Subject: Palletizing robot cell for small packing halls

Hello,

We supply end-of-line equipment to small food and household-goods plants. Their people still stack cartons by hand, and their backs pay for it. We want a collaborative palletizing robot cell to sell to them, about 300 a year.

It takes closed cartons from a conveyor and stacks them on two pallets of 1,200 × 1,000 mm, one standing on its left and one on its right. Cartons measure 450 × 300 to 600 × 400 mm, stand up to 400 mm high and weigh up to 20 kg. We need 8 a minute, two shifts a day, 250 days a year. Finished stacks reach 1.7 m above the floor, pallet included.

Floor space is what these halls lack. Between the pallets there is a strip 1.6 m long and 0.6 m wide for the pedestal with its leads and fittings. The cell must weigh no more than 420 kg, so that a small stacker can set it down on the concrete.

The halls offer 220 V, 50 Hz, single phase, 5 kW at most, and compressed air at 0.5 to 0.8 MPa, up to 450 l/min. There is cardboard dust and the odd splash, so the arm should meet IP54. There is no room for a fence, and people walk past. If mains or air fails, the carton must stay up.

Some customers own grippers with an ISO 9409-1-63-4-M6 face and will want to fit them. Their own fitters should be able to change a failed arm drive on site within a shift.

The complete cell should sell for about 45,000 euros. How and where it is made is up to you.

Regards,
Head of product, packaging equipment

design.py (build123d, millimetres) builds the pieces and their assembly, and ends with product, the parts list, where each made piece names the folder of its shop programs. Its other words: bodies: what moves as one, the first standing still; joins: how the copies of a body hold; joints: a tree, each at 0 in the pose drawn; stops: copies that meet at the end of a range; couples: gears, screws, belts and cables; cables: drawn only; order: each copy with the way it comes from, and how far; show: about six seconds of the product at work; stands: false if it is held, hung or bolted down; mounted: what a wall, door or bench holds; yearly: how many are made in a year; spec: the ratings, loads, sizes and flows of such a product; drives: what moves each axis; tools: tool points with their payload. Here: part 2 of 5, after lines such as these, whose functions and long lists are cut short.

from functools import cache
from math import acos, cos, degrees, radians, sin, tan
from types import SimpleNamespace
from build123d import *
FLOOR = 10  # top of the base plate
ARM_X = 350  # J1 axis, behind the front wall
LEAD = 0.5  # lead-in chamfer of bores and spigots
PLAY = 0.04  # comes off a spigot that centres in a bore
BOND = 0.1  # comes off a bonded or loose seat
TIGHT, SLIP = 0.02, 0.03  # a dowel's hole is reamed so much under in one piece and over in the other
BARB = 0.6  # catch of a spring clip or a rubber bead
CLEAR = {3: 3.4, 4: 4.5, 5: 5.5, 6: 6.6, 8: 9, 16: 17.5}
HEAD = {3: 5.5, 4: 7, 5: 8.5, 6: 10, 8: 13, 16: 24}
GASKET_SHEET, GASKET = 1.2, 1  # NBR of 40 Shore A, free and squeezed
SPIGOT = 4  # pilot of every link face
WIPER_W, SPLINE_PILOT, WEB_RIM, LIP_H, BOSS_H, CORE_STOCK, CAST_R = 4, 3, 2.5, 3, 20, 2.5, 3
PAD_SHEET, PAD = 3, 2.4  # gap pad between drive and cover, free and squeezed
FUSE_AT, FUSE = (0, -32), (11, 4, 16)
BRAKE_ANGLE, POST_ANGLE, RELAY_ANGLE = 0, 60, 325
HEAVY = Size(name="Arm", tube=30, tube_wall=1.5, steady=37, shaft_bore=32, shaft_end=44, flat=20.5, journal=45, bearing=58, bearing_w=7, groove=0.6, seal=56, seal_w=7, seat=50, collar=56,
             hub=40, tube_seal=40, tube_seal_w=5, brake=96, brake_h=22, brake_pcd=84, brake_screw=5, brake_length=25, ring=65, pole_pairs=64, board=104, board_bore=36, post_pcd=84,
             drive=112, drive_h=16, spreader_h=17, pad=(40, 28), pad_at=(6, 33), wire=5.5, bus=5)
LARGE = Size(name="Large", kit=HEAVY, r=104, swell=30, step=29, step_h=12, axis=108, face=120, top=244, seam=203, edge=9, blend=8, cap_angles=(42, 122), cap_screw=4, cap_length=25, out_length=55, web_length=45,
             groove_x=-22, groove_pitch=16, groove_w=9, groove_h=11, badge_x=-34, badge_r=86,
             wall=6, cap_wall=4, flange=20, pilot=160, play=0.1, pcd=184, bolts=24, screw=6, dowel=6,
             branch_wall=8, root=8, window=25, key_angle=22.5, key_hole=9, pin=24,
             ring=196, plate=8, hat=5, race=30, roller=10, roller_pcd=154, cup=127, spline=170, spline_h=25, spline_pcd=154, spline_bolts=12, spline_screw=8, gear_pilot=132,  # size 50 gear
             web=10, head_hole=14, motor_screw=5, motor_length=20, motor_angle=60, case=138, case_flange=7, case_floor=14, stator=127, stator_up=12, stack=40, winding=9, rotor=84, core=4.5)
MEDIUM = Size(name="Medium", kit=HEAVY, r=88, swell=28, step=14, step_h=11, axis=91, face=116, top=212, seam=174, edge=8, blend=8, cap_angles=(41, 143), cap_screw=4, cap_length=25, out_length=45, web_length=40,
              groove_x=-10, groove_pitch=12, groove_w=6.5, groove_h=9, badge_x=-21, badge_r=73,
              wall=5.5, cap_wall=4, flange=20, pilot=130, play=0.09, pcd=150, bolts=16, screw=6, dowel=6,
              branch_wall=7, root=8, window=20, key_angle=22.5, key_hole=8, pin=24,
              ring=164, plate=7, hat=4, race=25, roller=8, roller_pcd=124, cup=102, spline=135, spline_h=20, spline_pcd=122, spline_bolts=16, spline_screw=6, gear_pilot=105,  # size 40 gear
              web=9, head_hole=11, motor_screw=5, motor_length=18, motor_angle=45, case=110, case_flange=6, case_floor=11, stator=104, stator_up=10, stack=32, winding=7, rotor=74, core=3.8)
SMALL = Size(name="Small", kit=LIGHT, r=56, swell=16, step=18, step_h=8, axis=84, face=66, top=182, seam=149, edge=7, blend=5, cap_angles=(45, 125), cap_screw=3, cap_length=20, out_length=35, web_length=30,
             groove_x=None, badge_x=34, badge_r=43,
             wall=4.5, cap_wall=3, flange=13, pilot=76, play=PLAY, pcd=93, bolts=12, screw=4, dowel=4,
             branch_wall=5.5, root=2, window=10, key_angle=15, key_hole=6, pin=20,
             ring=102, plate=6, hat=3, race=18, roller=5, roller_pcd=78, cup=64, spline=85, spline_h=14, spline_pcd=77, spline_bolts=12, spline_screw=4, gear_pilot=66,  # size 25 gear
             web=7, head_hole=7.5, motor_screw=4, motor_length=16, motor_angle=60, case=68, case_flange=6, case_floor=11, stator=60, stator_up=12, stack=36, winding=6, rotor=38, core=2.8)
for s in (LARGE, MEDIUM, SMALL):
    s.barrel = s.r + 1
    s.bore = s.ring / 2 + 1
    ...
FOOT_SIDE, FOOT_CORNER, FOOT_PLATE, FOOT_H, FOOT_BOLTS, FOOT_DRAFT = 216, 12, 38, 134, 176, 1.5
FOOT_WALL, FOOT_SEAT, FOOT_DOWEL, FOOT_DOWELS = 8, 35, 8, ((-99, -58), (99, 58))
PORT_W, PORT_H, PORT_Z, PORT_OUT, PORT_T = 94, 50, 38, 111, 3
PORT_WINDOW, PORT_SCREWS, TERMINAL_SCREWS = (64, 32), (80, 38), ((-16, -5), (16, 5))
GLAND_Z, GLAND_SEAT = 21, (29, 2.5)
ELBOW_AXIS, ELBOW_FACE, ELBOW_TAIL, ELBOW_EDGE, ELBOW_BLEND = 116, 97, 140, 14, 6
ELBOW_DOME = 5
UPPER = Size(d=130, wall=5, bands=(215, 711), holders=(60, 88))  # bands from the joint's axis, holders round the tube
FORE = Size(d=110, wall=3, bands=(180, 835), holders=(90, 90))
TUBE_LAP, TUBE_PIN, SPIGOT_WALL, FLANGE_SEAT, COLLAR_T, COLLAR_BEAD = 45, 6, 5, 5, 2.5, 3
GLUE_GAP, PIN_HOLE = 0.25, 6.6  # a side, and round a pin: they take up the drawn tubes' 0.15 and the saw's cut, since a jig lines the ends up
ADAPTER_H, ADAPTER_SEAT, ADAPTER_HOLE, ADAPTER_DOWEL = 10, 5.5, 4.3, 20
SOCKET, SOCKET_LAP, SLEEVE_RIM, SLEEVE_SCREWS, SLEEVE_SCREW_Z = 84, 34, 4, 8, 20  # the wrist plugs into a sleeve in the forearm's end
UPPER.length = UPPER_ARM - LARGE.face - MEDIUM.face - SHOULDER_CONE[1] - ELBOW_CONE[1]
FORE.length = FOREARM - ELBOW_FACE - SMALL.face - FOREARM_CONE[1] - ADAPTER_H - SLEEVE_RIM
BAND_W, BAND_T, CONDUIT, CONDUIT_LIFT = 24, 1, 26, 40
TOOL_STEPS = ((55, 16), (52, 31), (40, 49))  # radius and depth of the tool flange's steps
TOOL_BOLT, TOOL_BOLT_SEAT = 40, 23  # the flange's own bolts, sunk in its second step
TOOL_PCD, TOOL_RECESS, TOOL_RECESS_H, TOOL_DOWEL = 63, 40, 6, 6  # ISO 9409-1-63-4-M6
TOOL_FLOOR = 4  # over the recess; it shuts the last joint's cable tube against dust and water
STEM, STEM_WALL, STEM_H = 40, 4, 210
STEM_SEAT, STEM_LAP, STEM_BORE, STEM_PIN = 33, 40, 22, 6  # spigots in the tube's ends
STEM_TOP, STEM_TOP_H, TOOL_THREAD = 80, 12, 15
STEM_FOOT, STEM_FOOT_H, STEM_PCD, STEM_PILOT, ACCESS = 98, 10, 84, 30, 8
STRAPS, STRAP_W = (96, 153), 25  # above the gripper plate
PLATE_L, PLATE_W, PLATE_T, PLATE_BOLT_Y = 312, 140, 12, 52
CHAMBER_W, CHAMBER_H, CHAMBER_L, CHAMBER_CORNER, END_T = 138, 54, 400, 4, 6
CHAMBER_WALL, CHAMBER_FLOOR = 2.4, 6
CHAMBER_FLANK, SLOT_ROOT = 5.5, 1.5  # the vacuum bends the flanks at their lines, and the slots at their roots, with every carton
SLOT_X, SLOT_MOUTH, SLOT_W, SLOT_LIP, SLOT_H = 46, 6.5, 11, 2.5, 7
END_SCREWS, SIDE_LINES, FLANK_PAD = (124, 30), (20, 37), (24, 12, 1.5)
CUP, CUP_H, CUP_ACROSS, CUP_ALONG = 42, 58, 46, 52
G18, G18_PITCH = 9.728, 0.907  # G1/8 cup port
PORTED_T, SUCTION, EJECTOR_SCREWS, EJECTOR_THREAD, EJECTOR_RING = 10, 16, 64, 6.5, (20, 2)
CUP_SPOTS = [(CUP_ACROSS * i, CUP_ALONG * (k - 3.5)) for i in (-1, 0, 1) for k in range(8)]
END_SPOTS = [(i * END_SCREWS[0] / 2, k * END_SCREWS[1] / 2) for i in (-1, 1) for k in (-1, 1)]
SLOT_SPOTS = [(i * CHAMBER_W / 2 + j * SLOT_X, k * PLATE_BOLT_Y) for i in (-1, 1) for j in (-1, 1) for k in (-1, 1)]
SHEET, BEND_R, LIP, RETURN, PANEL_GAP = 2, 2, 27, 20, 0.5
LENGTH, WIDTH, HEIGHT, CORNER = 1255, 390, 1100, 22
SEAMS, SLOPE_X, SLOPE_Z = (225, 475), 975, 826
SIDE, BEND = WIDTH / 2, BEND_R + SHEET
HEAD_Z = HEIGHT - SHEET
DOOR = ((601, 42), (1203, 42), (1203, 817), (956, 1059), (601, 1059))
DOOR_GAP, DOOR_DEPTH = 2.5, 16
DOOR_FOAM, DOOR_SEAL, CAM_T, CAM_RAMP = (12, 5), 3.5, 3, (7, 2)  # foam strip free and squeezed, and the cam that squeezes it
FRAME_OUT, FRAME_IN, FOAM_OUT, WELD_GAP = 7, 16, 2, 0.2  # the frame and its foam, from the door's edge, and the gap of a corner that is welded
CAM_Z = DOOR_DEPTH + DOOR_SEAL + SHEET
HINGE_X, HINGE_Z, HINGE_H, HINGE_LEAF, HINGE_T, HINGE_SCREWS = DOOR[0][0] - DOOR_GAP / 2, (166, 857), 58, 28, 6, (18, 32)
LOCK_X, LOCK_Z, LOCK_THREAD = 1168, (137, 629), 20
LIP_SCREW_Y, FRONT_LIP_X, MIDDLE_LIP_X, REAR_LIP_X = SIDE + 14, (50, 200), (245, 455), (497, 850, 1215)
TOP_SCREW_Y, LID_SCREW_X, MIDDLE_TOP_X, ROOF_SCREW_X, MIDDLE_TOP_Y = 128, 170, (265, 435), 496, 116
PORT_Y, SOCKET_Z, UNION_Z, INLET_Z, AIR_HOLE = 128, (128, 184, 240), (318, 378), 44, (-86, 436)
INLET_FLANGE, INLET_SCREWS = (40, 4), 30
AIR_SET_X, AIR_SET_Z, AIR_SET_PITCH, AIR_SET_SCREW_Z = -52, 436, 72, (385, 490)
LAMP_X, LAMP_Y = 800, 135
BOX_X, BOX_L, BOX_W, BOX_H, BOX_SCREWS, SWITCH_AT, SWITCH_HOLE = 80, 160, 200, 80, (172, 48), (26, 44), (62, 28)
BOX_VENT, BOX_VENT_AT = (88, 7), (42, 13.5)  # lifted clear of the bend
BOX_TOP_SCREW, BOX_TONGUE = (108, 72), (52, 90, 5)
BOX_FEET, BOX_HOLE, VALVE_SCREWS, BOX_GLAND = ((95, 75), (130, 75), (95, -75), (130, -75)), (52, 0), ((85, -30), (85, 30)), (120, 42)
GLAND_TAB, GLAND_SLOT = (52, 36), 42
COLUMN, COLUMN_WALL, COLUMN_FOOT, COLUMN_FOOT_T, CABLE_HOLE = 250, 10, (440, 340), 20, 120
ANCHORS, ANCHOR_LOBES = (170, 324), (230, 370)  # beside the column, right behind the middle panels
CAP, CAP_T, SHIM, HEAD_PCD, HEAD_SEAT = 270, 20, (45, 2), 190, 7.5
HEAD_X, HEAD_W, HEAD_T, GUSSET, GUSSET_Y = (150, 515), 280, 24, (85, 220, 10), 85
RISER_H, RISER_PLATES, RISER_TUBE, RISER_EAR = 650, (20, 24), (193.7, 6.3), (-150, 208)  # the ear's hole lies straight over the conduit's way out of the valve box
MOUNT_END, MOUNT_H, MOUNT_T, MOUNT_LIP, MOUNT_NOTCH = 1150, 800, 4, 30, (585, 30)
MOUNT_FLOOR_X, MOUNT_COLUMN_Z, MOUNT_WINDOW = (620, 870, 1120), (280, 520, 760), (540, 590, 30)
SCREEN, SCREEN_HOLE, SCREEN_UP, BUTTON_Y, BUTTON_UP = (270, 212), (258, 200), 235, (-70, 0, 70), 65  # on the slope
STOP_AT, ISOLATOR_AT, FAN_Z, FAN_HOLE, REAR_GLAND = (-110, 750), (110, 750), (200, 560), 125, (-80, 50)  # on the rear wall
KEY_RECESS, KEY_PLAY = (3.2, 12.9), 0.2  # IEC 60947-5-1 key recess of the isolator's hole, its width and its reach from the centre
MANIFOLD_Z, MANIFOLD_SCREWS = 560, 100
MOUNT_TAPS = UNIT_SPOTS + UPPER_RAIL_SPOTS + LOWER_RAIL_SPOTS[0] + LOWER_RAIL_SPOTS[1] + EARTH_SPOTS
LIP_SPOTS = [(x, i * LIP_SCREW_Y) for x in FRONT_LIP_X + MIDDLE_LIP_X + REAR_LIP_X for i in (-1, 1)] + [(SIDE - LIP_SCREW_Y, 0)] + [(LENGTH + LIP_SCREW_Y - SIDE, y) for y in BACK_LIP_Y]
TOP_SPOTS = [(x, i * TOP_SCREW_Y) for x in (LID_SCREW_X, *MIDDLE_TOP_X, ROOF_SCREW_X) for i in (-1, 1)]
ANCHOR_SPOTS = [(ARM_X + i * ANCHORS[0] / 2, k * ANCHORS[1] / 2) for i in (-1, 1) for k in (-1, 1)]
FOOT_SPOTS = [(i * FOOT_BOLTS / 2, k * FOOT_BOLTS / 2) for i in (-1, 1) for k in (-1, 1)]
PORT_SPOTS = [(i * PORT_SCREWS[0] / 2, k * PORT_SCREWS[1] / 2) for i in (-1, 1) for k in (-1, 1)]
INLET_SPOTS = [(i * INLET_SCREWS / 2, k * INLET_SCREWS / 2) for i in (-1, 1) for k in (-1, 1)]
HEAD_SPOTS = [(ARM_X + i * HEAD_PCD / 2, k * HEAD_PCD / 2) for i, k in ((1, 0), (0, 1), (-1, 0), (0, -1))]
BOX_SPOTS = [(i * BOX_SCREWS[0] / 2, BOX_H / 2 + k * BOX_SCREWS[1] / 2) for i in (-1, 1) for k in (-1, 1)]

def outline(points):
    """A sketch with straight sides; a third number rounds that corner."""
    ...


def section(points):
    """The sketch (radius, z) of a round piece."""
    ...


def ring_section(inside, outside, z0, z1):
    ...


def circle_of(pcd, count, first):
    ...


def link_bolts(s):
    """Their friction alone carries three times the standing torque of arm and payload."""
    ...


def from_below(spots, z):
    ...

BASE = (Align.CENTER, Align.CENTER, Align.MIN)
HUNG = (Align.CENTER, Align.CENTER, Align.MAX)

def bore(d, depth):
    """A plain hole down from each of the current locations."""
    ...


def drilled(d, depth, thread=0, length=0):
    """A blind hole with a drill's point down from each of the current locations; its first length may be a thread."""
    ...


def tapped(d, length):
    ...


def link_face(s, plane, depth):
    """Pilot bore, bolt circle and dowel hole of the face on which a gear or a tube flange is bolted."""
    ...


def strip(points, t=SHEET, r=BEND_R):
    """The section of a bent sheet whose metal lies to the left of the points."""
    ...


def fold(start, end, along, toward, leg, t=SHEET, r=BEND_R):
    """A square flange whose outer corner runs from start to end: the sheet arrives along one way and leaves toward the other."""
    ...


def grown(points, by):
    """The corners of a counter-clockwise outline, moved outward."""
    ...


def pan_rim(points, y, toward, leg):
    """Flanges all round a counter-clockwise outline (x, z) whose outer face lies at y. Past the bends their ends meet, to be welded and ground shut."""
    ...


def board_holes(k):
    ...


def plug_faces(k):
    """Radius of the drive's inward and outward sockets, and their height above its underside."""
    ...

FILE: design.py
@cache
def make_drive(k):
    inner, outer, _ = plug_faces(k)
    with BuildPart() as drive:
        revolve(ring_section(k.tube + 6, k.drive, 0, 2))
        with Locations((-(inner + outer) / 2, 0, 2), ((inner + outer) / 2, 0, 2)):  # keyed, latching sockets for supply, bus and motor, with clamps that grip the leads
            Box(outer - inner, 4 * k.bus + 2, k.drive_h - 2, align=BASE)
        with Locations((0, -outer + 3, 2)):  # socket of the encoder board's lead
            Box(14, 6, 5, align=BASE)
        with Locations((*k.pad_at, 2)):  # aluminium spreader on the power stage
            Box(*k.pad, k.spreader_h - 2, align=BASE)
        if k is HEAVY:
            with Locations((*FUSE_AT, 2)):  # holder of the fuse in a light branch
                Box(FUSE[0] + 4, FUSE[1] + 4, 8, align=BASE)
                Box(*FUSE, align=BASE, mode=Mode.SUBTRACT)
        with Locations(*[(x, y, 2) for x, y in circle_of(k.post_pcd - 6, 3, 110)[1:] + circle_of(k.post_pcd - 6, 1, 140)]):  # bus capacitors
            Cylinder(k.bus + 1, k.drive_h - 3, align=BASE)
        with Locations(*[(x, y, 2) for x, y in circle_of(k.post_pcd - 6, 1, RELAY_ANGLE)]):  # relay that shorts the windings whenever the drive gives no torque
            Box(k.drive_h, k.drive_h - 4, k.drive_h - 3, align=BASE)
        with Locations(*[(x, y, k.spreader_h) for x, y in board_holes(k)]):
            bore(CLEAR[3], k.spreader_h)
            bore(7, k.spreader_h - 2)
    return drive.part


@cache
def make_gap_pad(k):
    """Leads the drive's heat into the cover: the shoulder's 20 W take 9 K through the pad and about 25 K from the ribbed cover to the room."""
    with BuildPart() as pad:
        Box(*k.pad, PAD_SHEET)
    return pad.part


@cache
def make_blade_fuse():
    with BuildPart() as fuse:
        Box(*FUSE, align=BASE)
    return fuse.part


# ================================================================ foot, elbow and link tubes
def foot_taper(z):
    return z * tan(radians(FOOT_DRAFT))


@cache
def foot_skin():
    """Sides lean in from the mounting face."""
    with BuildPart() as skin:
        with BuildSketch():
            RectangleRounded(FOOT_SIDE, FOOT_SIDE, FOOT_CORNER)
        extrude(amount=FOOT_PLATE, taper=FOOT_DRAFT)
        with Locations((0, 0, FOOT_PLATE)):
            Cone(LARGE.r + foot_taper(FOOT_H - FOOT_PLATE) - 0.5, LARGE.r - 0.5, FOOT_H - FOOT_PLATE, align=BASE)
        top = PORT_Z + PORT_H / 2
        extrude(Plane.XZ.offset(PORT_OUT) * outline([(-PORT_W / 2 - foot_taper(top), 0), (PORT_W / 2 + foot_taper(top), 0), (PORT_W / 2, top, 5), (-PORT_W / 2, top, 5)]), amount=-30)
    return skin.part


def foot_room_outline():
    r, top = LARGE.r - FOOT_WALL - 2, FOOT_H - LARGE.flange
    return [(0, 0), (r + foot_taper(top), 0), (r, top, 4), (0, top)]


PORT_PLANE = Plane.XZ.offset(PORT_OUT).shift_origin((0, -PORT_OUT, PORT_Z))


@cache
def make_foot():
    """Heat-treated to T6 before it is milled, for the threads of the gear's bolts and the seats of its own."""
    with BuildPart() as foot:
        add(foot_skin())
        revolve(section(foot_room_outline()), mode=Mode.SUBTRACT)
        link_face(LARGE, Plane.XY.offset(FOOT_H), LARGE.flange)
        with Locations(*[(x, y, FOOT_PLATE) for x, y in FOOT_SPOTS]):
            bore(HEAD[16] + 3, FOOT_PLATE - FOOT_SEAT)
            bore(CLEAR[16], FOOT_PLATE)
        with Locations(*[Plane((x, y, 0), z_dir=(0, 0, -1)) for x, y in FOOT_DOWELS]):
            drilled(FOOT_DOWEL + SLIP, 13)
        with BuildSketch(PORT_PLANE):
            RectangleRounded(*PORT_WINDOW, 6)
        extrude(amount=-26, mode=Mode.SUBTRACT)
        with Locations(PORT_PLANE), Locations(*PORT_SPOTS):
            tapped(4, 9)
        with Locations(Plane((FOOT_SIDE / 2, 0, GLAND_Z), z_dir=(1, 0, 0))):  # seat and thread of the arm cable's gland
            bore(*GLAND_SEAT)
            bore(20, 16)
    return foot.part


@cache
def make_foot_cover():
    with BuildPart() as cover:
        with BuildSketch():
            RectangleRounded(PORT_W, PORT_H, 5)
            with Locations(*PORT_SPOTS):
                Circle(CLEAR[4] / 2, mode=Mode.SUBTRACT)
            with Locations(*TERMINAL_SCREWS):
                Circle(CLEAR[3] / 2, mode=Mode.SUBTRACT)
        extrude(amount=PORT_T)
    return cover.part


@cache
def make_foot_gasket():
    with BuildPart() as gasket:
        with BuildSketch():
            RectangleRounded(PORT_W - 1, PORT_H - 1, 5)
            RectangleRounded(*PORT_WINDOW, 6, mode=Mode.SUBTRACT)
            with Locations(*PORT_SPOTS):
                Circle(CLEAR[4] / 2, mode=Mode.SUBTRACT)
        extrude(amount=GASKET_SHEET)
    return gasket.part


ELBOW_PLANE = Plane((ELBOW_FACE, 0, -ELBOW_AXIS), x_dir=(0, 0, 1), z_dir=(1, 0, 0))


@cache
def elbow_body(wall=0, back=0):
    """A barrel in line with the forearm, with a domed tail, and a neck that blends into it; wall and back set it in for the core."""
    r, face, tail = MEDIUM.barrel - wall, ELBOW_FACE - back, wall - ELBOW_TAIL
    with BuildPart() as body:
        with BuildSketch(Plane.XZ.shift_origin((0, 0, -ELBOW_AXIS))) as half:
            with BuildLine():
                Polyline((tail + ELBOW_DOME, -r), (face, -r), (face, 0), (tail, 0))
                TangentArc((tail, 0), (tail + ELBOW_DOME, -r), tangent=(0, -1))
            make_face()
            fillet(half.vertices().group_by(Axis.Y)[0].sort_by(Axis.X)[0], ELBOW_EDGE - wall)
        revolve(axis=Axis((0, 0, -ELBOW_AXIS), (1, 0, 0)))
        with Locations((0, 0, -back)):
            Cylinder(MEDIUM.r - wall, ELBOW_AXIS - back, rotation=(0, 0, 180), align=HUNG)
        if wall:
            split(bisect_by=ELBOW_PLANE.offset(-back), keep=Keep.BOTTOM)
        else:
            fillet(body.edges(Select.NEW), ELBOW_BLEND)
    return body.part


@cache
def elbow_room():
    with BuildPart() as room:
        add(elbow_body(MEDIUM.wall, MEDIUM.flange))
        fillet(room.faces().sort_by(Axis.Z)[-1].edges(), CAST_R)
    return room.part


@cache
def make_elbow():
    """Heat-treated to T6 before it is milled, for the threads of the gear's bolts."""
    with BuildPart() as elbow:
        add(elbow_body())
        add(elbow_room(), mode=Mode.SUBTRACT)
        link_face(MEDIUM, Plane.XY, MEDIUM.flange)
        link_face(MEDIUM, ELBOW_PLANE, MEDIUM.flange)
    return elbow.part


def tube_spigot(tube, z):
    """The end of a flange that is bonded into a link tube, from its shoulder round to its bore."""
    r = tube.d / 2 - tube.wall - GLUE_GAP
    return [(r, z), (r, z + TUBE_LAP - 1), (r - 1, z + TUBE_LAP), (r - SPIGOT_WALL + LEAD, z + TUBE_LAP), (r - SPIGOT_WALL, z + TUBE_LAP - LEAD)]


def pilot_spigot(s):
    r = (s.pilot - s.play) / 2
    return [(r - 5, -SPIGOT), (r - LEAD, -SPIGOT), (r, LEAD - SPIGOT), (r, 0)]


def flange_cone(s, tube, cone):
    """The outside of a tube flange, with the step under which its collar's bead catches."""
    rim = s.r - 0.5 - COLLAR_T
    return [(rim - BARB, LEAD), (rim - BARB, COLLAR_BEAD), (rim, COLLAR_BEAD), (rim, cone[0] - COLLAR_T), (tube.d / 2, cone[1] - COLLAR_T)]


def tube_flange_outline(s, tube, cone):
    spigot, outside = tube_spigot(tube, cone[1]), flange_cone(s, tube, cone)
    return [*pilot_spigot(s), (outside[0][0] - LEAD, 0), *outside, (tube.d / 2, cone[1]), *spigot, (spigot[-1][0], cone[1] / 2)]


def collar_outline(s, tube, cone):
    r, top = tube.d / 2 + 0.3, cone[1] + 1
    return [(r, top), (r, cone[1] - COLLAR_T), *flange_cone(s, tube, cone)[-2::-1], (s.r - 0.5, LEAD), (s.r - 0.8, cone[0], 2), (r + 1.5, top - 0.6), (r + 1, top)]


@cache
def make_collar(s, tube, cone):
    """A rubber cone that snaps over a tube flange and hides its bolts; it slides up the tube to free them."""
    with BuildPart() as collar:
        revolve(section(collar_outline(s, tube, cone)))
    return collar.part


def pin_plane(tube, z, side=-1):
    return Plane((side * tube.d / 2, 0, z), z_dir=(side, 0, 0))


@cache
def make_tube_flange(s, tube, cone):
    with BuildPart() as flange:
        revolve(section(tube_flange_outline(s, tube, cone)))
        with Locations(*[(x, y, cone[1]) for x, y in link_bolts(s)]):  # sunk bolts
            bore(HEAD[s.screw] + 1, cone[1] - FLANGE_SEAT)
            bore(CLEAR[s.screw], cone[1])
        with Locations(Plane((0, s.pcd / 2, 0), z_dir=(0, 0, -1))):
            drilled(s.dowel + SLIP, s.dowel + 1.5)
        with Locations(pin_plane(tube, cone[1] + TUBE_LAP / 2)):
            bore(TUBE_PIN - TIGHT, tube.wall + SPIGOT_WALL + 2)
    return flange.part


def wrist_adapter_outline():
    hole, rim, plug, top = SMALL.pilot / 2 - 5, FORE.d / 2, (SOCKET - PLAY) / 2, ADAPTER_H + SOCKET_LAP
    return [(hole, -SPIGOT), *pilot_spigot(SMALL)[1:], (rim - LEAD, 0), (rim, LEAD), (rim, ADAPTER_H), (plug, ADAPTER_H), (plug, top - 1), (plug - 1, top), (hole + 1, top), (hole, top - 1)]


def sleeve_screws(d, z):
    """Round a barrel of that diameter, clear of the dowel."""
    return [Plane((x, y, z), z_dir=(x, y, 0)) for x, y in circle_of(d, SLEEVE_SCREWS, 180 / SLEEVE_SCREWS)]


@cache
def make_wrist_adapter():
    """Is bolted to the wrist and plugs into the forearm's sleeve. Screws from outside hold it, so the wrist comes off as a unit and its bolts then lie open."""
    with BuildPart() as adapter:
        revolve(section(wrist_adapter_outline()))
        with Locations((0, 0, ADAPTER_H)):
            with Locations(*link_bolts(SMALL)):
                bore(HEAD[4] + 0.5, ADAPTER_H - ADAPTER_SEAT)
                bore(ADAPTER_HOLE, ADAPTER_H)
            with Locations((0, SMALL.pcd / 2)):
                bore(SMALL.dowel + SLIP, ADAPTER_H)
        with Locations(*sleeve_screws(SOCKET, ADAPTER_H + SLEEVE_SCREW_Z)):
            bore(6, 11)
    return adapter.part


def forearm_sleeve_outline():
    hole, top = SOCKET / 2, SLEEVE_RIM + TUBE_LAP
    return [(hole + LEAD, 0), (FORE.d / 2 - LEAD, 0), (FORE.d / 2, LEAD), (FORE.d / 2, SLEEVE_RIM), *tube_spigot(FORE, SLEEVE_RIM)[:3], (hole + LEAD, top), (hole, top - LEAD), (hole, LEAD)]


@cache
def make_forearm_sleeve():
    """Is bonded into the forearm tube and gives it a true bore; the wrist's screws pass through both."""
    with BuildPart() as sleeve:
        revolve(section(forearm_sleeve_outline()))
        with Locations(Plane((0, SMALL.pcd / 2, 0), z_dir=(0, 0, -1))):
            drilled(SMALL.dowel + SLIP, ADAPTER_DOWEL - ADAPTER_H - SMALL.dowel + 1.5)
        with Locations(*sleeve_screws(FORE.d, SLEEVE_SCREW_Z)):
            bore(CLEAR[6], 15)
    return sleeve.part


def tube_holes(tube):
    """Pins secure the flanges in a link tube, and the wrist's screws its sleeve."""
    far = [pin_plane(tube, tube.length - TUBE_LAP / 2)] if tube is UPPER else sleeve_screws(tube.d, tube.length + SLEEVE_RIM - SLEEVE_SCREW_Z)
    return [pin_plane(tube, TUBE_LAP / 2), *far]


@cache
def make_link_tube(tube):
    """Drawn precision tube, bonded with gap-filling epoxy in a jig that holds the machined faces at both ends."""
    with BuildPart() as link:
        revolve(ring_section(tube.d - 2 * tube.wall, tube.d, 0, tube.length))
        with Locations(*tube_holes(tube)):
            bore(PIN_HOLE, tube.wall + 2)
    return link.part


@cache
def make_band_clamp(tube):
    r = tube.d / 2
    with BuildPart() as band:
        revolve(ring_section(tube.d, tube.d + 2 * BAND_T, -BAND_W / 2, BAND_W / 2))
        with Locations(*[(r + 5, y, 0) for y in (-22, 22)]):
            Cylinder(9, BAND_W)
        with Locations((r + 8, 0, 0)):
            Cylinder(4, 76, rotation=(90, 0, 0))
        with Locations((r, 0, 0)):
            Box(14, 20, BAND_W, align=(Align.MIN, Align.CENTER, Align.CENTER))
        Cylinder(r, BAND_W, mode=Mode.SUBTRACT)
    return band.part


@cache
def make_conduit_holder():
    with BuildPart() as holder:
        with BuildSketch(Plane.XY.offset(-9)):
            add(outline([(14, -12), (20, -12), (28, -19), (CONDUIT_LIFT + 14, -19), (CONDUIT_LIFT + 14, -25), (CONDUIT_LIFT + 19, -25), (CONDUIT_LIFT + 19, 19, 8), (28, 19), (20, 12), (14, 12)]))
            with Locations((CONDUIT_LIFT, 0)):
                Circle(CONDUIT / 2 + 1, mode=Mode.SUBTRACT)
        extrude(amount=18)
    return holder.part


# ================================================================ tool flange and gripper
TOOL_H = TOOL_STEPS[-1][1]
TOOL_PLANE = Plane((0, 0, -TOOL_H), x_dir=(1, 0, 0), z_dir=(0, 0, -1))


def tool_flange_outline():
    (a, za), (b, zb), (c, zc) = TOOL_STEPS
    pilot, recess, floor = SMALL.pilot / 2, TOOL_RECESS / 2, TOOL_RECESS_H - zc
    return [(pilot + LEAD, 0), (a - LEAD, 0), (a, -LEAD), (a, 1 - za), (a - 1, -za), (b, -za), (b, 1 - zb), (b - 1, -zb), (c, -zb), (c, 1 - zc), (c - 1, -zc),
            (recess + LEAD, -zc), (recess, LEAD - zc), (recess, floor), (0, floor), (0, floor + TOOL_FLOOR), (recess - 4, floor + TOOL_FLOOR),
            (recess - 4, -24), (pilot - 3, -24), (pilot - 3, -SPIGOT - 1), (pilot, -SPIGOT - 1), (pilot, -LEAD)]


@cache
def make_tool_flange():
    """Is bolted to the gear from below, so it is changed with the wrist shut."""
    with BuildPart() as flange:
        revolve(section(tool_flange_outline()))
        with Locations(*from_below(link_bolts(SMALL), -TOOL_STEPS[1][1])):
            bore(HEAD[SMALL.screw] + 0.5, TOOL_STEPS[1][1] - TOOL_BOLT_SEAT)
            bore(CLEAR[SMALL.screw], TOOL_STEPS[1][1])
        with Locations((0, SMALL.pcd / 2)):
            drilled(SMALL.dowel - TIGHT, SMALL.dowel + 3)
        with Locations(TOOL_PLANE):
            with Locations(*circle_of(TOOL_PCD, 4, 45)):
                tapped(6, TOOL_THREAD)
            with Locations((TOOL_PCD / 2, 0)):
                drilled(TOOL_DOWEL - TIGHT, 9)
    return flange.part


STEM_TUBE_Z = (STEM_FOOT_H, STEM_H - STEM_TOP_H)
STEM_PIN_Z = (STEM_TUBE_Z[0] + STEM_LAP / 2, STEM_TUBE_Z[1] - STEM_LAP / 2)


def stem_spigot(z, way):
    """From a flange's face round to the bore. The carton's 56 N m bend it with 20 MPa, under half of what it bears for good at its root."""
    r, end = (STEM_SEAT - BOND) / 2, z + way * STEM_LAP
    return [(r + LEAD, z), (r, z + way * LEAD), (r, end - way * LEAD), (r - LEAD, end), (STEM_BORE / 2, end)]


def stem_pin_hole(z, d):
    with Locations(Plane((0, STEM / 2, z), z_dir=(0, 1, 0))):
        bore(d, STEM)


def stem_top_outline():
    r, pilot = STEM_TOP / 2, (TOOL_RECESS - PLAY) / 2
    return [(STEM_BORE / 2, 5), (pilot - LEAD, 5), (pilot, 5 - LEAD), (pilot, 0), (r - LEAD, 0), (r, -LEAD), (r, 1 - STEM_TOP_H), (r - 1, -STEM_TOP_H), *stem_spigot(-STEM_TOP_H, -1)]


@cache
def make_stem_top():
    with BuildPart() as flange:
        revolve(section(stem_top_outline()))
        with Locations(*circle_of(TOOL_PCD, 4, 45)):
            bore(CLEAR[6], STEM_TOP_H)
        with Locations((TOOL_PCD / 2, 0)):
            bore(TOOL_DOWEL + SLIP, STEM_TOP_H)
        stem_pin_hole(STEM_PIN_Z[1] - STEM_H, STEM_PIN - TIGHT)
    return flange.part


def stem_foot_outline():
    r, pilot = STEM_FOOT / 2, (STEM_PILOT - PLAY) / 2
    return [(STEM_BORE / 2, -4), (pilot - LEAD, -4), (pilot, LEAD - 4), (pilot, 0), (r - LEAD, 0), (r, LEAD), (r, STEM_FOOT_H - 1), (r - 1, STEM_FOOT_H), *stem_spigot(STEM_FOOT_H, 1)]


@cache
def make_stem_foot():
    with BuildPart() as flange:
        revolve(section(stem_foot_outline()))
        with Locations((0, 0, STEM_FOOT_H)):
            with Locations(*circle_of(STEM_PCD, 4, 0)):
                bore(CLEAR[6], STEM_FOOT_H)
            with Locations(*circle_of(TOOL_PCD, 4, 45)):  # the driver's way to the top flange's screws
                bore(ACCESS, STEM_FOOT_H)
        stem_pin_hole(STEM_PIN_Z[0], STEM_PIN - TIGHT)
    return flange.part


def stem_seat():
    """Radius and depth of the bore in each end of the tube."""
    r = STEM_SEAT / 2
    return [(r + 0.8, 0), (r, 0.8), (r, STEM_LAP + 1), (STEM / 2 - STEM_WALL, STEM_LAP + 2)]


@cache
def make_stem_tube():
    """Is bonded over both spigots, and a cross pin through each holds the gripper even without the bond. The pins are tight in the spigots, and the epoxy fills their room in the tube."""
    low, high = STEM_TUBE_Z
    with BuildPart() as tube:
        revolve(section([(STEM / 2, low), (STEM / 2, high), *[(r, high - depth) for r, depth in stem_seat()], *[(r, low + depth) for r, depth in stem_seat()[::-1]]]))
        for z in STEM_PIN_Z:
            stem_pin_hole(z, PIN_HOLE)
    return tube.part


@cache
def make_gripper_plate():
    with BuildPart() as plate:
        with BuildSketch():
            RectangleRounded(PLATE_L, PLATE_W, 2)
        extrude(amount=-PLATE_T)
        bore(STEM_PILOT, PLATE_T)
        with Locations(*circle_of(STEM_PCD, 4, 0)):
            bore(6, PLATE_T)
        with Locations(*circle_of(TOOL_PCD, 4, 45)):
            bore(ACCESS, PLATE_T)
        with Locations(*SLOT_SPOTS):
            bore(CLEAR[6], PLATE_T)
    return plate.part


def mirrored(half):
    return half + [(-p[0], *p[1:]) for p in half[::-1]]


def chamber_outline():
    """Across the extrusion: a T-slot at each side of its top, and two lines along each flank."""
    x, top, mouth, room = CHAMBER_W / 2, CHAMBER_H / 2, SLOT_MOUTH / 2, SLOT_W / 2
    lines = [p for down in SIDE_LINES[::-1] for p in ((x, top - down - 0.8), (x - 0.6, top - down), (x, top - down + 0.8))]
    lip, floor = top - SLOT_LIP, top - SLOT_LIP - SLOT_H
    slot = [(SLOT_X + mouth, top), (SLOT_X + mouth, lip), (SLOT_X + room, lip), (SLOT_X + room, floor, SLOT_ROOT), (SLOT_X - room, floor, SLOT_ROOT), (SLOT_X - room, lip), (SLOT_X - mouth, lip), (SLOT_X - mouth, top)]
    return mirrored([(x, -top, 2), *lines, (x, top, CHAMBER_CORNER), *slot])


def chamber_room_outline():
    """The vacuum room, with ribs for the cups' threads and lugs for the end screws."""
    w, top = CHAMBER_WALL, CHAMBER_H / 2
    x, lug, floor, rib = CHAMBER_W / 2 - CHAMBER_FLANK, END_SCREWS[0] / 2 - 4.5, w - top, CHAMBER_FLOOR - top
    under, ear = top - SLOT_LIP - SLOT_H - w, END_SCREWS[1] / 2 - 4.5
    return mirrored([(8, rib), (12, floor), (CUP_ACROSS - 12, floor), (CUP_ACROSS - 8, rib), (lug, rib), (lug, -ear, 2), (x, -ear, 2), (x, ear, 2), (lug, ear, 2), (lug, under),
                     (SLOT_X - SLOT_W / 2 - w, under, 2), (SLOT_X - SLOT_W / 2 - w, top - w, 2)])


END_PLANES = [Plane((0, i * CHAMBER_L / 2, 0), x_dir=(-i, 0, 0), z_dir=(0, i, 0)) for i in (-1, 1)]


@cache
def make_chamber():
    with BuildPart() as chamber:
        with BuildSketch(Plane.XZ):
            add(outline(chamber_outline()))
            add(outline(chamber_room_outline()), mode=Mode.SUBTRACT)
        extrude(amount=CHAMBER_L / 2, both=True)
        with Locations(*[(x, y, CHAMBER_FLOOR - CHAMBER_H / 2) for x, y in CUP_SPOTS]):
            bore(G18, CHAMBER_FLOOR)
        with Locations(*END_PLANES), Locations(*END_SPOTS):
            tapped(4, 11)
    return chamber.part


def end_outline():
    return [(i * (CHAMBER_W / 2 - 0.5), k * CHAMBER_H / 2, CHAMBER_CORNER) for i, k in ((-1, -1), (1, -1), (1, 1), (-1, 1))]


@cache
def make_end_plate(ported=False):
    t = PORTED_T if ported else END_T
    with BuildPart() as plate:
        extrude(outline(end_outline()), amount=t)
        with Locations((0, 0, t)):
            with Locations(*END_SPOTS):
                bore(CLEAR[4], t)
            if ported:  # suction port, and blind threads for the ejector
                bore(SUCTION, t)
                with GridLocations(EJECTOR_SCREWS, 0, 2, 1):
                    tapped(4, EJECTOR_THREAD)
    return plate.part


END_WINDOW = [(i * 53, k * 12, 4) for i, k in ((-1, -1), (1, -1), (1, 1), (-1, 1))]


@cache
def make_end_gasket():
    with BuildPart() as gasket:
        with BuildSketch():
            add(outline(end_outline()))
            add(outline(END_WINDOW), mode=Mode.SUBTRACT)
            with Locations(*END_SPOTS):
                Circle(CLEAR[4] / 2, mode=Mode.SUBTRACT)
        extrude(amount=GASKET_SHEET)
    return gasket.part


@cache
def make_cup():
    """Two and a half folds of bellows on a G1/8 nipple with a flow limiter."""
    r = CUP / 2
    folds = [(10, -4), (10, -18), (r, -25), (r, -26.5), (12.5, -33), (r, -40), (r, -41.5), (12.5, -48), (r, 1 - CUP_H), (r, -CUP_H)]
    inside = [(x - 2.2, z) for x, z in folds[:1:-1]]
    with BuildPart() as cup:
        revolve(section([(1.5, CHAMBER_FLOOR), (G18 / 2, CHAMBER_FLOOR), (G18 / 2, 0), (8, 0), (8, -4), *folds, *inside, (7.5, -19), (1.5, -19)]))
    return cup.part


@cache
def make_flank_pad():
    with BuildPart() as pad:
        with BuildSketch():
            RectangleRounded(*FLANK_PAD[:2], 1)
        extrude(amount=FLANK_PAD[2])
    return pad.part


@cache
def make_slot_nut():
    with BuildPart() as nut:
        Box(SLOT_W - 0.6, 18, 5, align=HUNG)
        bore(6, 5)
    return nut.part


EJECTOR_T, EJECTOR_SEAT, EJECTOR_TOP, RING_GROOVE = 22, 20, 46, (2.7, 1.5)

EJECTOR_PORTS = ((-22, 6), (0, 8), (-38, 4))  # place and tube of blow-off, supply and sensing


@cache
def make_ejector():
    """Multistage ejector with its silencer and three ports; its filter and non-return valves are left out."""
    with BuildPart() as ejector:
        with BuildSketch():
            RectangleRounded(100, CHAMBER_H + 2, 4)
        extrude(amount=EJECTOR_T)
        for x, tube in EJECTOR_PORTS:
            with Locations(Plane((x, EJECTOR_TOP, EJECTOR_T / 2), z_dir=(0, 1, 0))):
                Cylinder(7, 20, align=HUNG)
                bore(tube, EJECTOR_TOP - 12 * (tube == 4))
        with Locations((EJECTOR_PORTS[2][0], 14, EJECTOR_T / 2)):  # from the sensing port to the suction side
            Cylinder(1.5, EJECTOR_PORTS[0][0] - EJECTOR_PORTS[2][0], rotation=(0, 90, 0), align=BASE, mode=Mode.SUBTRACT)
        with Locations((16, 0, EJECTOR_T)):
            Cylinder(10, 16, align=BASE)
            with Locations((0, 0, 16)):
                bore(10, 16 + EJECTOR_T / 2)
        with Locations((-3, 0, EJECTOR_T / 2)):
            Cylinder(4.5, 46, rotation=(0, 90, 0), mode=Mode.SUBTRACT)
        revolve(ring_section(sum(EJECTOR_RING) - RING_GROOVE[0], sum(EJECTOR_RING) + RING_GROOVE[0], 0, RING_GROOVE[1]), mode=Mode.SUBTRACT)
        Cylinder(SUCTION / 2, EJECTOR_T / 2, align=BASE, mode=Mode.SUBTRACT)
        with Locations((0, 0, EJECTOR_T)), GridLocations(EJECTOR_SCREWS, 0, 2, 1):
            bore(CLEAR[4], EJECTOR_T)
            bore(HEAD[4] + 1, EJECTOR_T - EJECTOR_SEAT)
    return ejector.part


@cache
def make_y_fitting():
    with BuildPart() as fitting:
        Cylinder(7.5, 22, align=HUNG)
        Box(18, 13, 6, align=BASE)
        with GridLocations(16, 0, 2, 1):
            Cylinder(7.5, 22, align=BASE)
        with Locations((0, 0, 22)), GridLocations(16, 0, 2, 1):
            bore(6, 19)
        with Locations((0, 0, 5)):
            bore(6, 27)
        with Locations((0, 0, 3)):  # joins the three sockets
            Cylinder(2, 16, rotation=(0, 90, 0), mode=Mode.SUBTRACT)
    return fitting.part


@cache
def make_strap(held, reach):
    """Hook-and-loop strap round the stem and a bundle of that diameter, so far from its axis."""
    lean = degrees(acos((STEM - held - 1) / 2 / reach))
    with BuildPart() as strap:
        for more, mode in ((1.5, Mode.ADD), (0, Mode.SUBTRACT)):
            a, b = STEM / 2 + more, held / 2 + 0.5 + more
            near = [(a * cos(radians(lean)), i * a * sin(radians(lean))) for i in (1, -1)]
            far = [(reach + b * cos(radians(lean)), i * b * sin(radians(lean))) for i in (1, -1)]
            with BuildSketch(Plane.XY.offset(-STRAP_W / 2)):
                with BuildLine():
                    ThreePointArc(near[0], (-a, 0), near[1])
                    Line(near[1], far[1])
                    ThreePointArc(far[1], (reach + b, 0), far[0])
                    Line(far[0], near[0])
                make_face()
            extrude(amount=STRAP_W, mode=mode)
    return strap.part


# ================================================================ pedestal
def holes(spots, d):
    """Round holes in the current sketch."""
    with Locations(*spots):
        Circle(d / 2, mode=Mode.SUBTRACT)


MOUNT_FLOOR_SPOTS = [(x, MOUNT_LIP - 11) for x in MOUNT_FLOOR_X]
BOX_FOOT_SPOTS = [(BOX_X + x, y) for x, y in BOX_FEET + VALVE_SCREWS]


@cache
def make_base_plate():
    """It is levelled on shims and held down by four M16 floor anchors, which are drilled and tightened with only the middle panels off."""
    x0, x1, y = -LIP - 2, LENGTH + LIP + 2, SIDE + LIP + 2
    with BuildPart() as plate:
        with BuildSketch():
            add(outline([(x0, 40 - y, 10), (x0 + 40, -y, 10), (x1, -y, 10), (x1, y, 10), (x0 + 40, y, 10), (x0, y - 40, 10)]))
            holes(ANCHOR_SPOTS, 20)
            holes(LIP_SPOTS + MOUNT_FLOOR_SPOTS, 6)
        extrude(amount=-FLOOR)
    return plate.part


@cache
def make_column_foot():
    with BuildPart() as plate:
        with BuildSketch():
            with Locations((ARM_X, 0)):
                RectangleRounded(*COLUMN_FOOT, 12)
                RectangleRounded(*ANCHOR_LOBES, 12)
            holes(ANCHOR_SPOTS, 20)
            holes([(ARM_X, 0)], CABLE_HOLE)
        extrude(amount=COLUMN_FOOT_T)
    return plate.part


CAP_Z = HEAD_Z - HEAD_T - SHIM[1]
COLUMN_Z = (COLUMN_FOOT_T, CAP_Z - CAP_T)
COLUMN_REAR_SPOTS = [(MOUNT_LIP - 11, z) for z in MOUNT_COLUMN_Z]
COLUMN_FRONT_SPOTS = [(i * MANIFOLD_SCREWS / 2, MANIFOLD_Z) for i in (-1, 1)]


@cache
def make_column():
    with BuildPart() as column:
        with BuildSketch(Plane.XY.offset(COLUMN_Z[0])):
            RectangleRounded(COLUMN, COLUMN, 2 * COLUMN_WALL)
            RectangleRounded(COLUMN - 2 * COLUMN_WALL, COLUMN - 2 * COLUMN_WALL, COLUMN_WALL, mode=Mode.SUBTRACT)
        extrude(amount=COLUMN_Z[1] - COLUMN_Z[0])
        for side, spots in ((1, COLUMN_REAR_SPOTS), (-1, COLUMN_FRONT_SPOTS)):
            with Locations(*[Plane((side * COLUMN / 2, y, z), z_dir=(side, 0, 0)) for y, z in spots]):
                bore(6, COLUMN_WALL)
    return column.part


@cache
def make_gusset():
    foot, high, t = GUSSET
    with BuildPart() as gusset:
        extrude(outline([(15, 0), (foot - 5, 0), (foot - 5, 15), (15, high), (0, high), (0, 15)]), amount=t / 2, both=True)
    return gusset.part


@cache
def make_column_cap():
    with BuildPart() as cap:
        with BuildSketch():
            with Locations((ARM_X, 0)):
                RectangleRounded(CAP, CAP, 25)
            holes([(ARM_X, 0)], CABLE_HOLE)
            holes(HEAD_SPOTS, 16)
        extrude(amount=-CAP_T)
    return cap.part


@cache
def make_shim():
    with BuildPart() as shim:
        revolve(ring_section(CLEAR[16], SHIM[0], 0, SHIM[1]))
    return shim.part


@cache
def make_head_plate():
    """Carries the riser: milled flat, never welded, and bolted level on four shims that are peeled to suit the cap."""
    with BuildPart() as plate:
        with BuildSketch():
            with Locations((sum(HEAD_X) / 2, 0)):
                RectangleRounded(HEAD_X[1] - HEAD_X[0], HEAD_W, 6)
            holes([(ARM_X, 0)], CABLE_HOLE)
        extrude(amount=-HEAD_T)
        with Locations(*HEAD_SPOTS):
            bore(HEAD[16] + 2, HEAD_T - HEAD_SEAT)
            bore(CLEAR[16], HEAD_T)
        with Locations((ARM_X, 0)):
            with Locations(*FOOT_SPOTS):
                bore(16, HEAD_T)
        with Locations(*TOP_SPOTS, *BOX_FOOT_SPOTS):
            tapped(5, 12)
    return plate.part


@cache
def make_riser_foot():
    with BuildPart() as plate:
        with BuildSketch():
            RectangleRounded(FOOT_SIDE, FOOT_SIDE, FOOT_CORNER)
            holes([(0, 0)], CABLE_HOLE)
            holes(FOOT_SPOTS, CLEAR[16])
        extrude(amount=RISER_PLATES[0])
    return plate.part


@cache
def make_riser_tube():
    """Lifts shoulder and conduit over a full stack; it leaves room for the bolts at the plates' corners."""
    d, wall = RISER_TUBE
    with BuildPart() as tube:
        revolve(ring_section(d - 2 * wall, d, RISER_PLATES[0], RISER_H - RISER_PLATES[1]))
    return tube.part


@cache
def make_riser_head():
    """The robot's mounting face, milled parallel to the riser's foot after welding. Its ear holds the conduit's second gland."""
    x, y = RISER_EAR
    with BuildPart() as plate:
        with BuildSketch():
            RectangleRounded(FOOT_SIDE, FOOT_SIDE, FOOT_CORNER)
            add(outline([(-40, 100), (x + 24, y + 24, 12), (x - 24, y + 24, 12), (x - 24, y - 24, 12), (-100, 60)]))
            holes([(0, 0)], CABLE_HOLE)
        extrude(amount=-RISER_PLATES[1])
        with Locations(*FOOT_SPOTS):
            bore(16, RISER_PLATES[1])
        with Locations(RISER_EAR):
            bore(32, RISER_PLATES[1])
        for spot, fit in zip(FOOT_DOWELS, (-TIGHT, SLIP)):  # the diamond pin is clocked and bonded
            with Locations(spot):
                drilled(FOOT_DOWEL + fit, 13)
    return plate.part


@cache
def make_mounting_plate():
    x0, t = ARM_X + COLUMN / 2, MOUNT_T
    with BuildPart() as plate:
        with BuildSketch(Plane.XZ):
            add(outline([(x0 + 2 * t, MOUNT_NOTCH[1]), (MOUNT_NOTCH[0], MOUNT_NOTCH[1], 3), (MOUNT_NOTCH[0], 2 * t), (MOUNT_END, 2 * t), (MOUNT_END, MOUNT_H, 5), (x0 + 2 * t, MOUNT_H)]))
            holes([MOUNT_WINDOW[:2]], MOUNT_WINDOW[2])
            holes(MOUNT_TAPS, 4)
        extrude(amount=-t)
        fold((MOUNT_NOTCH[0], 0, 0), (MOUNT_END, 0, 0), (0, 0, -1), (0, 1, 0), MOUNT_LIP, t, t)
        fold((x0, 0, MOUNT_NOTCH[1]), (x0, 0, MOUNT_H), (-1, 0, 0), (0, 1, 0), MOUNT_LIP, t, t)
        with Locations(*[(x, y, t) for x, y in MOUNT_FLOOR_SPOTS], *[Plane((x0 + t, y, z), z_dir=(1, 0, 0)) for y, z in COLUMN_REAR_SPOTS]):
            bore(CLEAR[6] + 0.4, t)
    return plate.part


# ================================================================ cabinet
PANEL_HOLE, CLINCH_HOLE = 7.5, {4: 5.4, 5: 6.4}


def foot_lip(start, end, out):
    """The lip by which a wall is screwed to the base plate; start and end lie on the wall's inner face."""
    fold((*start, 0), (*end, 0), (0, 0, -1), (*out, 0), LIP + SHEET)


def lip_holes(spots):
    with Locations(*[(x, y, SHEET) for x, y in spots]):
        bore(PANEL_HOLE, SHEET)


def front_at(y, z, x=0):
    return Plane((x, y, z), x_dir=(0, -1, 0), z_dir=(-1, 0, 0)).location


SOCKET_SPOTS = [(i * PORT_Y, z) for i in (-1, 1) for z in SOCKET_Z]
UNION_SPOTS = [(i * PORT_Y, z) for i in (-1, 1) for z in UNION_Z]
AIR_SET_SPOTS = [(0, z) for z in AIR_SET_SCREW_Z]
INLET_HOLES = [(PORT_Y + y, INLET_Z + z) for y, z in INLET_SPOTS]


@cache
def make_front_cover():
    end, nose = SEAMS[0] - PANEL_GAP, SIDE - CORNER
    with BuildPart() as cover:
        extrude(Plane.XY.offset(BEND) * strip([(end, SIDE - RETURN), (end, SIDE), (CORNER, SIDE), (0, nose), (0, -nose), (CORNER, -SIDE), (end, -SIDE), (end, RETURN - SIDE)]), amount=HEAD_Z - BEND)
        for i in (-1, 1):
            foot_lip((CORNER + 6, i * (SIDE - SHEET)), (end - 8, i * (SIDE - SHEET)), (0, i))
        foot_lip((SHEET, 6 - nose), (SHEET, nose - 6), (-1, 0))
        lip_holes([p for p in LIP_SPOTS if p[0] < end])
        for spots, d in ((SOCKET_SPOTS + UNION_SPOTS, 16.4), ([(PORT_Y, INLET_Z), AIR_HOLE], 22.4), (INLET_HOLES, CLEAR[4]), (AIR_SET_SPOTS, CLINCH_HOLE[5])):
            with Locations(*[front_at(y, z) for y, z in spots]):
                bore(d, SHEET)
    return cover.part


@cache
def make_front_lid():
    end, nose = SEAMS[0] - PANEL_GAP, SIDE - CORNER
    with BuildPart() as lid:
        with BuildSketch():
            add(outline([(end, SIDE, BEND), (CORNER, SIDE, BEND), (0, nose, BEND), (0, -nose, BEND), (CORNER, -SIDE, BEND), (end, -SIDE, BEND)]))
            holes([p for p in TOP_SPOTS if p[0] < end] + BOX_FOOT_SPOTS, CLEAR[5] + 0.5)
            holes([(BOX_X + BOX_HOLE[0], BOX_HOLE[1])], 30)
        extrude(amount=SHEET)
    return lid.part


@cache
def make_middle_panel():
    """About the column's axis, on the side toward -y."""
    x = (SEAMS[1] - SEAMS[0]) / 2 - PANEL_GAP
    with BuildPart() as panel:
        extrude(Plane.XY.offset(BEND) * strip([(-x, RETURN - SIDE), (-x, -SIDE), (x, -SIDE), (x, RETURN - SIDE)]), amount=HEIGHT - 2 * BEND)
        foot_lip((8 - x, SHEET - SIDE), (x - 8, SHEET - SIDE), (0, -1))
        fold((BEND + 1 - x, -SIDE, HEIGHT), (x - BEND - 1, -SIDE, HEIGHT), (0, 0, 1), (0, 1, 0), SIDE - MIDDLE_TOP_Y)
        lip_holes([(p - ARM_X, -LIP_SCREW_Y) for p in MIDDLE_LIP_X])
        with Locations(*[(p - ARM_X, -TOP_SCREW_Y, HEIGHT) for p in MIDDLE_TOP_X]):
            bore(CLEAR[5] + 0.5, SHEET)
    return panel.part


def hinge_spots(side):
    return [(HINGE_X + side * HINGE_SCREWS[0], z + k * HINGE_SCREWS[1] / 2) for z in HINGE_Z for k in (-1, 1)]


@cache
def make_side_wall(far=False):
    start = SEAMS[1] + PANEL_GAP
    with BuildPart() as wall:
        with BuildSketch(Plane.XZ.offset(SIDE)):
            add(outline([(start + BEND, BEND), (LENGTH, BEND), (LENGTH, SLOPE_Z, BEND), (SLOPE_X, HEIGHT, BEND), (start + BEND, HEIGHT)]))
            add(outline([(*p, 1) for p in grown(DOOR, DOOR_GAP)]), mode=Mode.SUBTRACT)
            holes(hinge_spots(-1), CLINCH_HOLE[5])
        extrude(amount=-SHEET)
        fold((start, -SIDE, 2 * BEND), (start, -SIDE, HEIGHT - BEND), (-1, 0, 0), (0, 1, 0), RETURN)
        foot_lip((start + 8, SHEET - SIDE), (LENGTH, SHEET - SIDE), (0, -1))
        lip_holes([(x, -LIP_SCREW_Y) for x in REAR_LIP_X])
        if far:
            mirror(about=Plane.XZ, mode=Mode.REPLACE)
    return wall.part


SLOPE_WAY = Vector(SLOPE_X - LENGTH, 0, HEIGHT - SLOPE_Z).normalized()


def slope_at(y, up):
    return Plane(Vector(LENGTH, y, SLOPE_Z) + SLOPE_WAY * up, x_dir=(0, 1, 0), z_dir=(SLOPE_WAY.Z, 0, -SLOPE_WAY.X)).location


def rear_at(y, z):
    return Plane((LENGTH, y, z), x_dir=(0, 1, 0), z_dir=(1, 0, 0)).location


LAMP_PLACES = [Pos(LAMP_X, i * LAMP_Y, HEIGHT) for i in (-1, 1)]
BUTTON_PLACES = [slope_at(y, BUTTON_UP) for y in BUTTON_Y]


@cache
def make_back():
    """Roof, sloping console and rear wall in one."""
    with BuildPart() as back:
        extrude(Plane.XZ * strip([(LENGTH + LIP, SHEET), (LENGTH, SHEET), (LENGTH, SLOPE_Z), (SLOPE_X, HEIGHT), (SEAMS[1] + PANEL_GAP, HEIGHT)]), amount=SIDE - SHEET, both=True)
        lip_holes([p for p in LIP_SPOTS if p[0] > LENGTH])
        with Locations(*[(ROOF_SCREW_X, i * TOP_SCREW_Y, HEIGHT) for i in (-1, 1)]):
            bore(CLEAR[5] + 0.5, SHEET)
        with Locations(*LAMP_PLACES, *BUTTON_PLACES, rear_at(*STOP_AT), rear_at(*ISOLATOR_AT) * Rot(0, 0, 90)):
            bore(22.4, SHEET)
        with Locations(rear_at(*ISOLATOR_AT)):
            Box(*KEY_RECESS, SHEET, align=(Align.CENTER, Align.MIN, Align.MAX), mode=Mode.SUBTRACT)
        with Locations(rear_at(*REAR_GLAND)):
            bore(20.4, SHEET)
        for place, size in ((slope_at(0, SCREEN_UP), SCREEN_HOLE), *[(rear_at(0, z), (FAN_HOLE, FAN_HOLE)) for z in FAN_Z]):
            with Locations(place):
                Box(*size, SHEET, align=HUNG, mode=Mode.SUBTRACT)
    return back.part


@cache
def make_door(far=False):
    with BuildPart() as door:
        with BuildSketch(Plane.XZ.offset(SIDE)):
            add(outline(grown(DOOR, -BEND)))
            holes(hinge_spots(1), CLINCH_HOLE[5])
            holes([(LOCK_X, z) for z in LOCK_Z], LOCK_THREAD + 0.4)
        extrude(amount=-SHEET)
        pan_rim(DOOR, -SIDE, 1, DOOR_DEPTH)
        if far:
            mirror(about=Plane.XZ, mode=Mode.REPLACE)
    return door.part


FRAME_Y = SIDE - DOOR_DEPTH - DOOR_SEAL


@cache
def make_door_frame(far=False):
    """A pan behind the opening, cut out to a land all round: the door's rim shuts on its foam, and the cams catch behind it."""
    with BuildPart() as frame:
        with BuildSketch(Plane.XZ.offset(FRAME_Y)):
            add(outline(grown(DOOR, FRAME_OUT - BEND)))
            add(outline([(*p, 10) for p in grown(DOOR, -FRAME_IN)]), mode=Mode.SUBTRACT)
        extrude(amount=-SHEET)
        pan_rim(grown(DOOR, FRAME_OUT), SHEET - FRAME_Y, -1, SIDE - FRAME_Y)
        if far:
            mirror(about=Plane.XZ, mode=Mode.REPLACE)
    return frame.part


@cache
def make_door_seal():
    """Laid all round the frame, with mitred corners; the door squeezes it by 30 percent."""
    with BuildPart() as foam:
        with BuildSketch(Plane.XZ):
            add(outline(grown(DOOR, FOAM_OUT)))
            add(outline(grown(DOOR, FOAM_OUT - DOOR_FOAM[0])), mode=Mode.SUBTRACT)
        extrude(amount=DOOR_FOAM[1] / 2, both=True)
    return foam.part


TRAY_Y = BOX_W / 2 - SHEET - 0.3
GLAND_PLANE = Plane((BOX_GLAND[0], TRAY_Y, BOX_GLAND[1]), z_dir=(0, 1, 0))


@cache
def make_valve_tray():
    """Floor, front and rear of the black box, and a tab that holds the conduit's gland, so that the cover comes off alone."""
    (tab, ledge), top = GLAND_TAB, BOX_H - SHEET
    with BuildPart() as tray:
        extrude(Plane.XZ * strip([(0, BOX_H - BEND), (0, 0), (BOX_L, 0), (BOX_L, BOX_H - BEND)]), amount=TRAY_Y, both=True)
        with Locations((BOX_L, BOX_TONGUE[0], BOX_H - BEND)):  # tongue that locates the cover's rear edge
            Box(SHEET, BOX_TONGUE[1] - BOX_TONGUE[0], BEND + BOX_TONGUE[2], align=(Align.MAX, Align.MIN, Align.MIN))
        with Locations((BOX_GLAND[0], TRAY_Y, 0)):  # relief at both ends of the tab's bend
            Box(tab + 2 * SHEET, BEND + SHEET, SHEET, align=(Align.CENTER, Align.MAX, Align.MIN), mode=Mode.SUBTRACT)
        extrude(Plane.YZ.offset(BOX_GLAND[0]) * strip([(TRAY_Y - BEND - SHEET, 0), (TRAY_Y, 0), (TRAY_Y, top), (TRAY_Y - ledge, top)]), amount=tab / 2, both=True)
        with Locations((0, 0, SHEET)):
            for spots, d in ((BOX_FEET + VALVE_SCREWS, CLEAR[5]), ([BOX_HOLE], 30)):
                with Locations(*spots):
                    bore(d, SHEET)
        for places, d in (([front_at(y, z) for y, z in BOX_SPOTS], CLEAR[4]), ([GLAND_PLANE], 32.4), ([(*BOX_TOP_SCREW, top)], CLINCH_HOLE[4])):
            with Locations(*places):
                bore(d, SHEET)
        for at, size in ((SWITCH_AT, SWITCH_HOLE), (BOX_VENT_AT, BOX_VENT)):  # the valves' exhaust leaves by the slot under the switch
            with Locations(front_at(*at)):
                Box(*size, SHEET, align=HUNG, mode=Mode.SUBTRACT)
    return tray.part


@cache
def make_valve_cover():
    y, tab = BOX_W / 2, 22
    with BuildPart() as cover:
        extrude(Plane.YZ.offset(SHEET + BEND) * strip([(y, 0), (y, BOX_H), (-y, BOX_H), (-y, 0)]), amount=BOX_L - SHEET - BEND)
        with Locations((0, 0, BOX_H)):
            Box(SHEET + BEND, BOX_W - 2 * BEND - 2, SHEET, align=(Align.MIN, Align.CENTER, Align.MAX))
        for i in (-1, 1):
            fold((SHEET, i * y, 6), (SHEET, i * y, BOX_H - 6), (-1, 0, 0), (0, -i, 0), tab)
        with Locations(*[front_at(y, z, SHEET) for y, z in BOX_SPOTS]):
            bore(CLINCH_HOLE[4], SHEET)
        with Locations((*BOX_TOP_SCREW, BOX_H)):
            bore(CLEAR[4] + 0.5, SHEET)
        with Locations((BOX_L, BOX_TONGUE[0] - 0.5, BOX_H)):
            Box(SHEET + 0.5, BOX_TONGUE[1] - BOX_TONGUE[0] + 1, SHEET, align=(Align.MAX, Align.MIN, Align.MAX), mode=Mode.SUBTRACT)
        with BuildSketch(Plane.XZ.offset(-y)), Locations((BOX_GLAND[0], 0)):  # open below: it drops over the gland
            SlotCenterToCenter(2 * BOX_GLAND[1], GLAND_SLOT, rotation=90)
        extrude(amount=SHEET, mode=Mode.SUBTRACT)
    return cover.part


# ================================================================ cabinet: bought parts
@cache
def make_hinge_leaf(on_door):
    """Half of a surface hinge; z runs along its pin, which lies at the height of the leaves' faces."""
    side, third = (1 if on_door else -1), HINGE_H / 3
    with BuildPart() as leaf:
        with Locations((side * HINGE_LEAF / 2, HINGE_T / 2, 0)):
            Box(HINGE_LEAF, HINGE_T, HINGE_H)
        Cylinder(HINGE_T - 0.3, HINGE_H, mode=Mode.SUBTRACT)
        with Locations(*[(0, 0, z) for z in ((0,) if on_door else (-third, third))]):
            Cylinder(HINGE_T - 0.6, third - 0.1 * on_door)
            with Locations((side * 4, HINGE_T / 2 - 0.3, 0)):
                Box(8, HINGE_T - 0.6, third - 0.1 * on_door)
        Cylinder(2.5 + 0.03 * on_door, HINGE_H, mode=Mode.SUBTRACT if on_door else Mode.ADD)
        with Locations(*[Plane((side * HINGE_SCREWS[0], 0, k * HINGE_SCREWS[1] / 2), z_dir=(0, -1, 0)) for k in (-1, 1)]):
            bore(HEAD[5] + 2, 3)
            bore(CLEAR[5], HINGE_T)
    return leaf.part


@cache
def make_panel_part(thread, length, front, hole=0):
    """A round part that goes through a panel and takes a nut behind it; front is its outline (radius, height) outside."""
    with BuildPart() as part:
        revolve(section([(hole / 2, -length), (thread / 2, -length), (thread / 2, 0), *front, (hole / 2, front[-1][1])]))
    return part.part


def make_sensor_socket():
    return make_panel_part(16, 16, ((9.5, 0), (9.5, 3), (7.5, 3), (7.5, 11), (6, 11), (6, 5)))


def make_air_union():
    return make_panel_part(16, 26, ((12, 0), (12, 8), (9.5, 8), (9.5, 24), (11.5, 24), (11.5, 38), (9.5, 40), (6, 40), (6, 30)), 8)


@cache
def make_mains_connector():
    side, t = INLET_FLANGE
    with BuildPart() as connector:
        add(make_panel_part(22, 22, ((14, 0), (14, 12), (16, 12), (16, 26), (12.5, 26), (11, 50), (8, 56))))
        with BuildSketch():
            RectangleRounded(side, side, 4)
            holes(INLET_SPOTS, CLEAR[4])
        extrude(amount=t)
    return connector.part


def make_signal_lamp():
    return make_panel_part(22, 20, ((28, 0), (28, 22)))


@cache
def make_lamp_dome():
    with BuildPart() as dome:
        revolve(section([(25.5, 22), (27, 22), (27, 50, 22), (0, 50), (0, 48.5), (25.5, 48.5, 20.5)]))
    return dome.part


def make_push_button():
    return make_panel_part(22, 45, ((14.5, 0), (14.5, 8), (11.5, 8), (11.5, 11, 2)))


def make_stop_button():
    return make_panel_part(22, 55, ((30, 0), (30, 1), (15, 1), (15, 18), (20, 18), (20, 32, 7)))


def make_cable_gland():
    return make_panel_part(20, 13, ((13, 0), (13, 5), (10, 5), (10, 9), (12, 9), (12, 20), (9, 25)), 14.2)


def make_conduit_gland():
    return make_panel_part(32, 14, ((20, 0), (20, 7), (18, 7), (18, 22)), CONDUIT + 1)


def make_lock_body():
    return make_panel_part(LOCK_THREAD, DOOR_DEPTH, ((14, 0), (14, 2), (12, 4.5)), 14.1)


@cache
def make_isolator():
    """A nose in the wall's key recess takes the handle's torque."""
    with BuildPart() as switch:
        Box(64, 64, 8, align=BASE)
        Cylinder(24, 16, align=BASE)
        Box(14, 50, 32, align=BASE)
        Cylinder(11, 60, align=HUNG)
        Box(*[size - KEY_PLAY for size in (*KEY_RECESS, SHEET)], align=(Align.CENTER, Align.MIN, Align.MAX))
    return switch.part


@cache
def make_sensor_plug():
    with BuildPart() as plug:
        revolve(section([(0, 5.5), (6, 5.5), (6, 11), (7.5, 11), (7.5, 24), (6, 24), (4, 44), (0, 44)]))
    return plug.part


@cache
def make_lock_insert():
    with BuildPart() as insert:
        revolve(section([(0, 4), (3, 4), (3, -1), (5.5, -1), (5.5, 3), (7, 3), (7, -CAM_Z), (0, -CAM_Z)]))
        with Locations((0, 0, -CAM_Z)):
            Box(8, 8, CAM_T, align=HUNG)
        with Locations(Plane((0, 0, -CAM_Z - CAM_T), z_dir=(0, 0, -1))):
            bore(5, 10)
    return insert.part
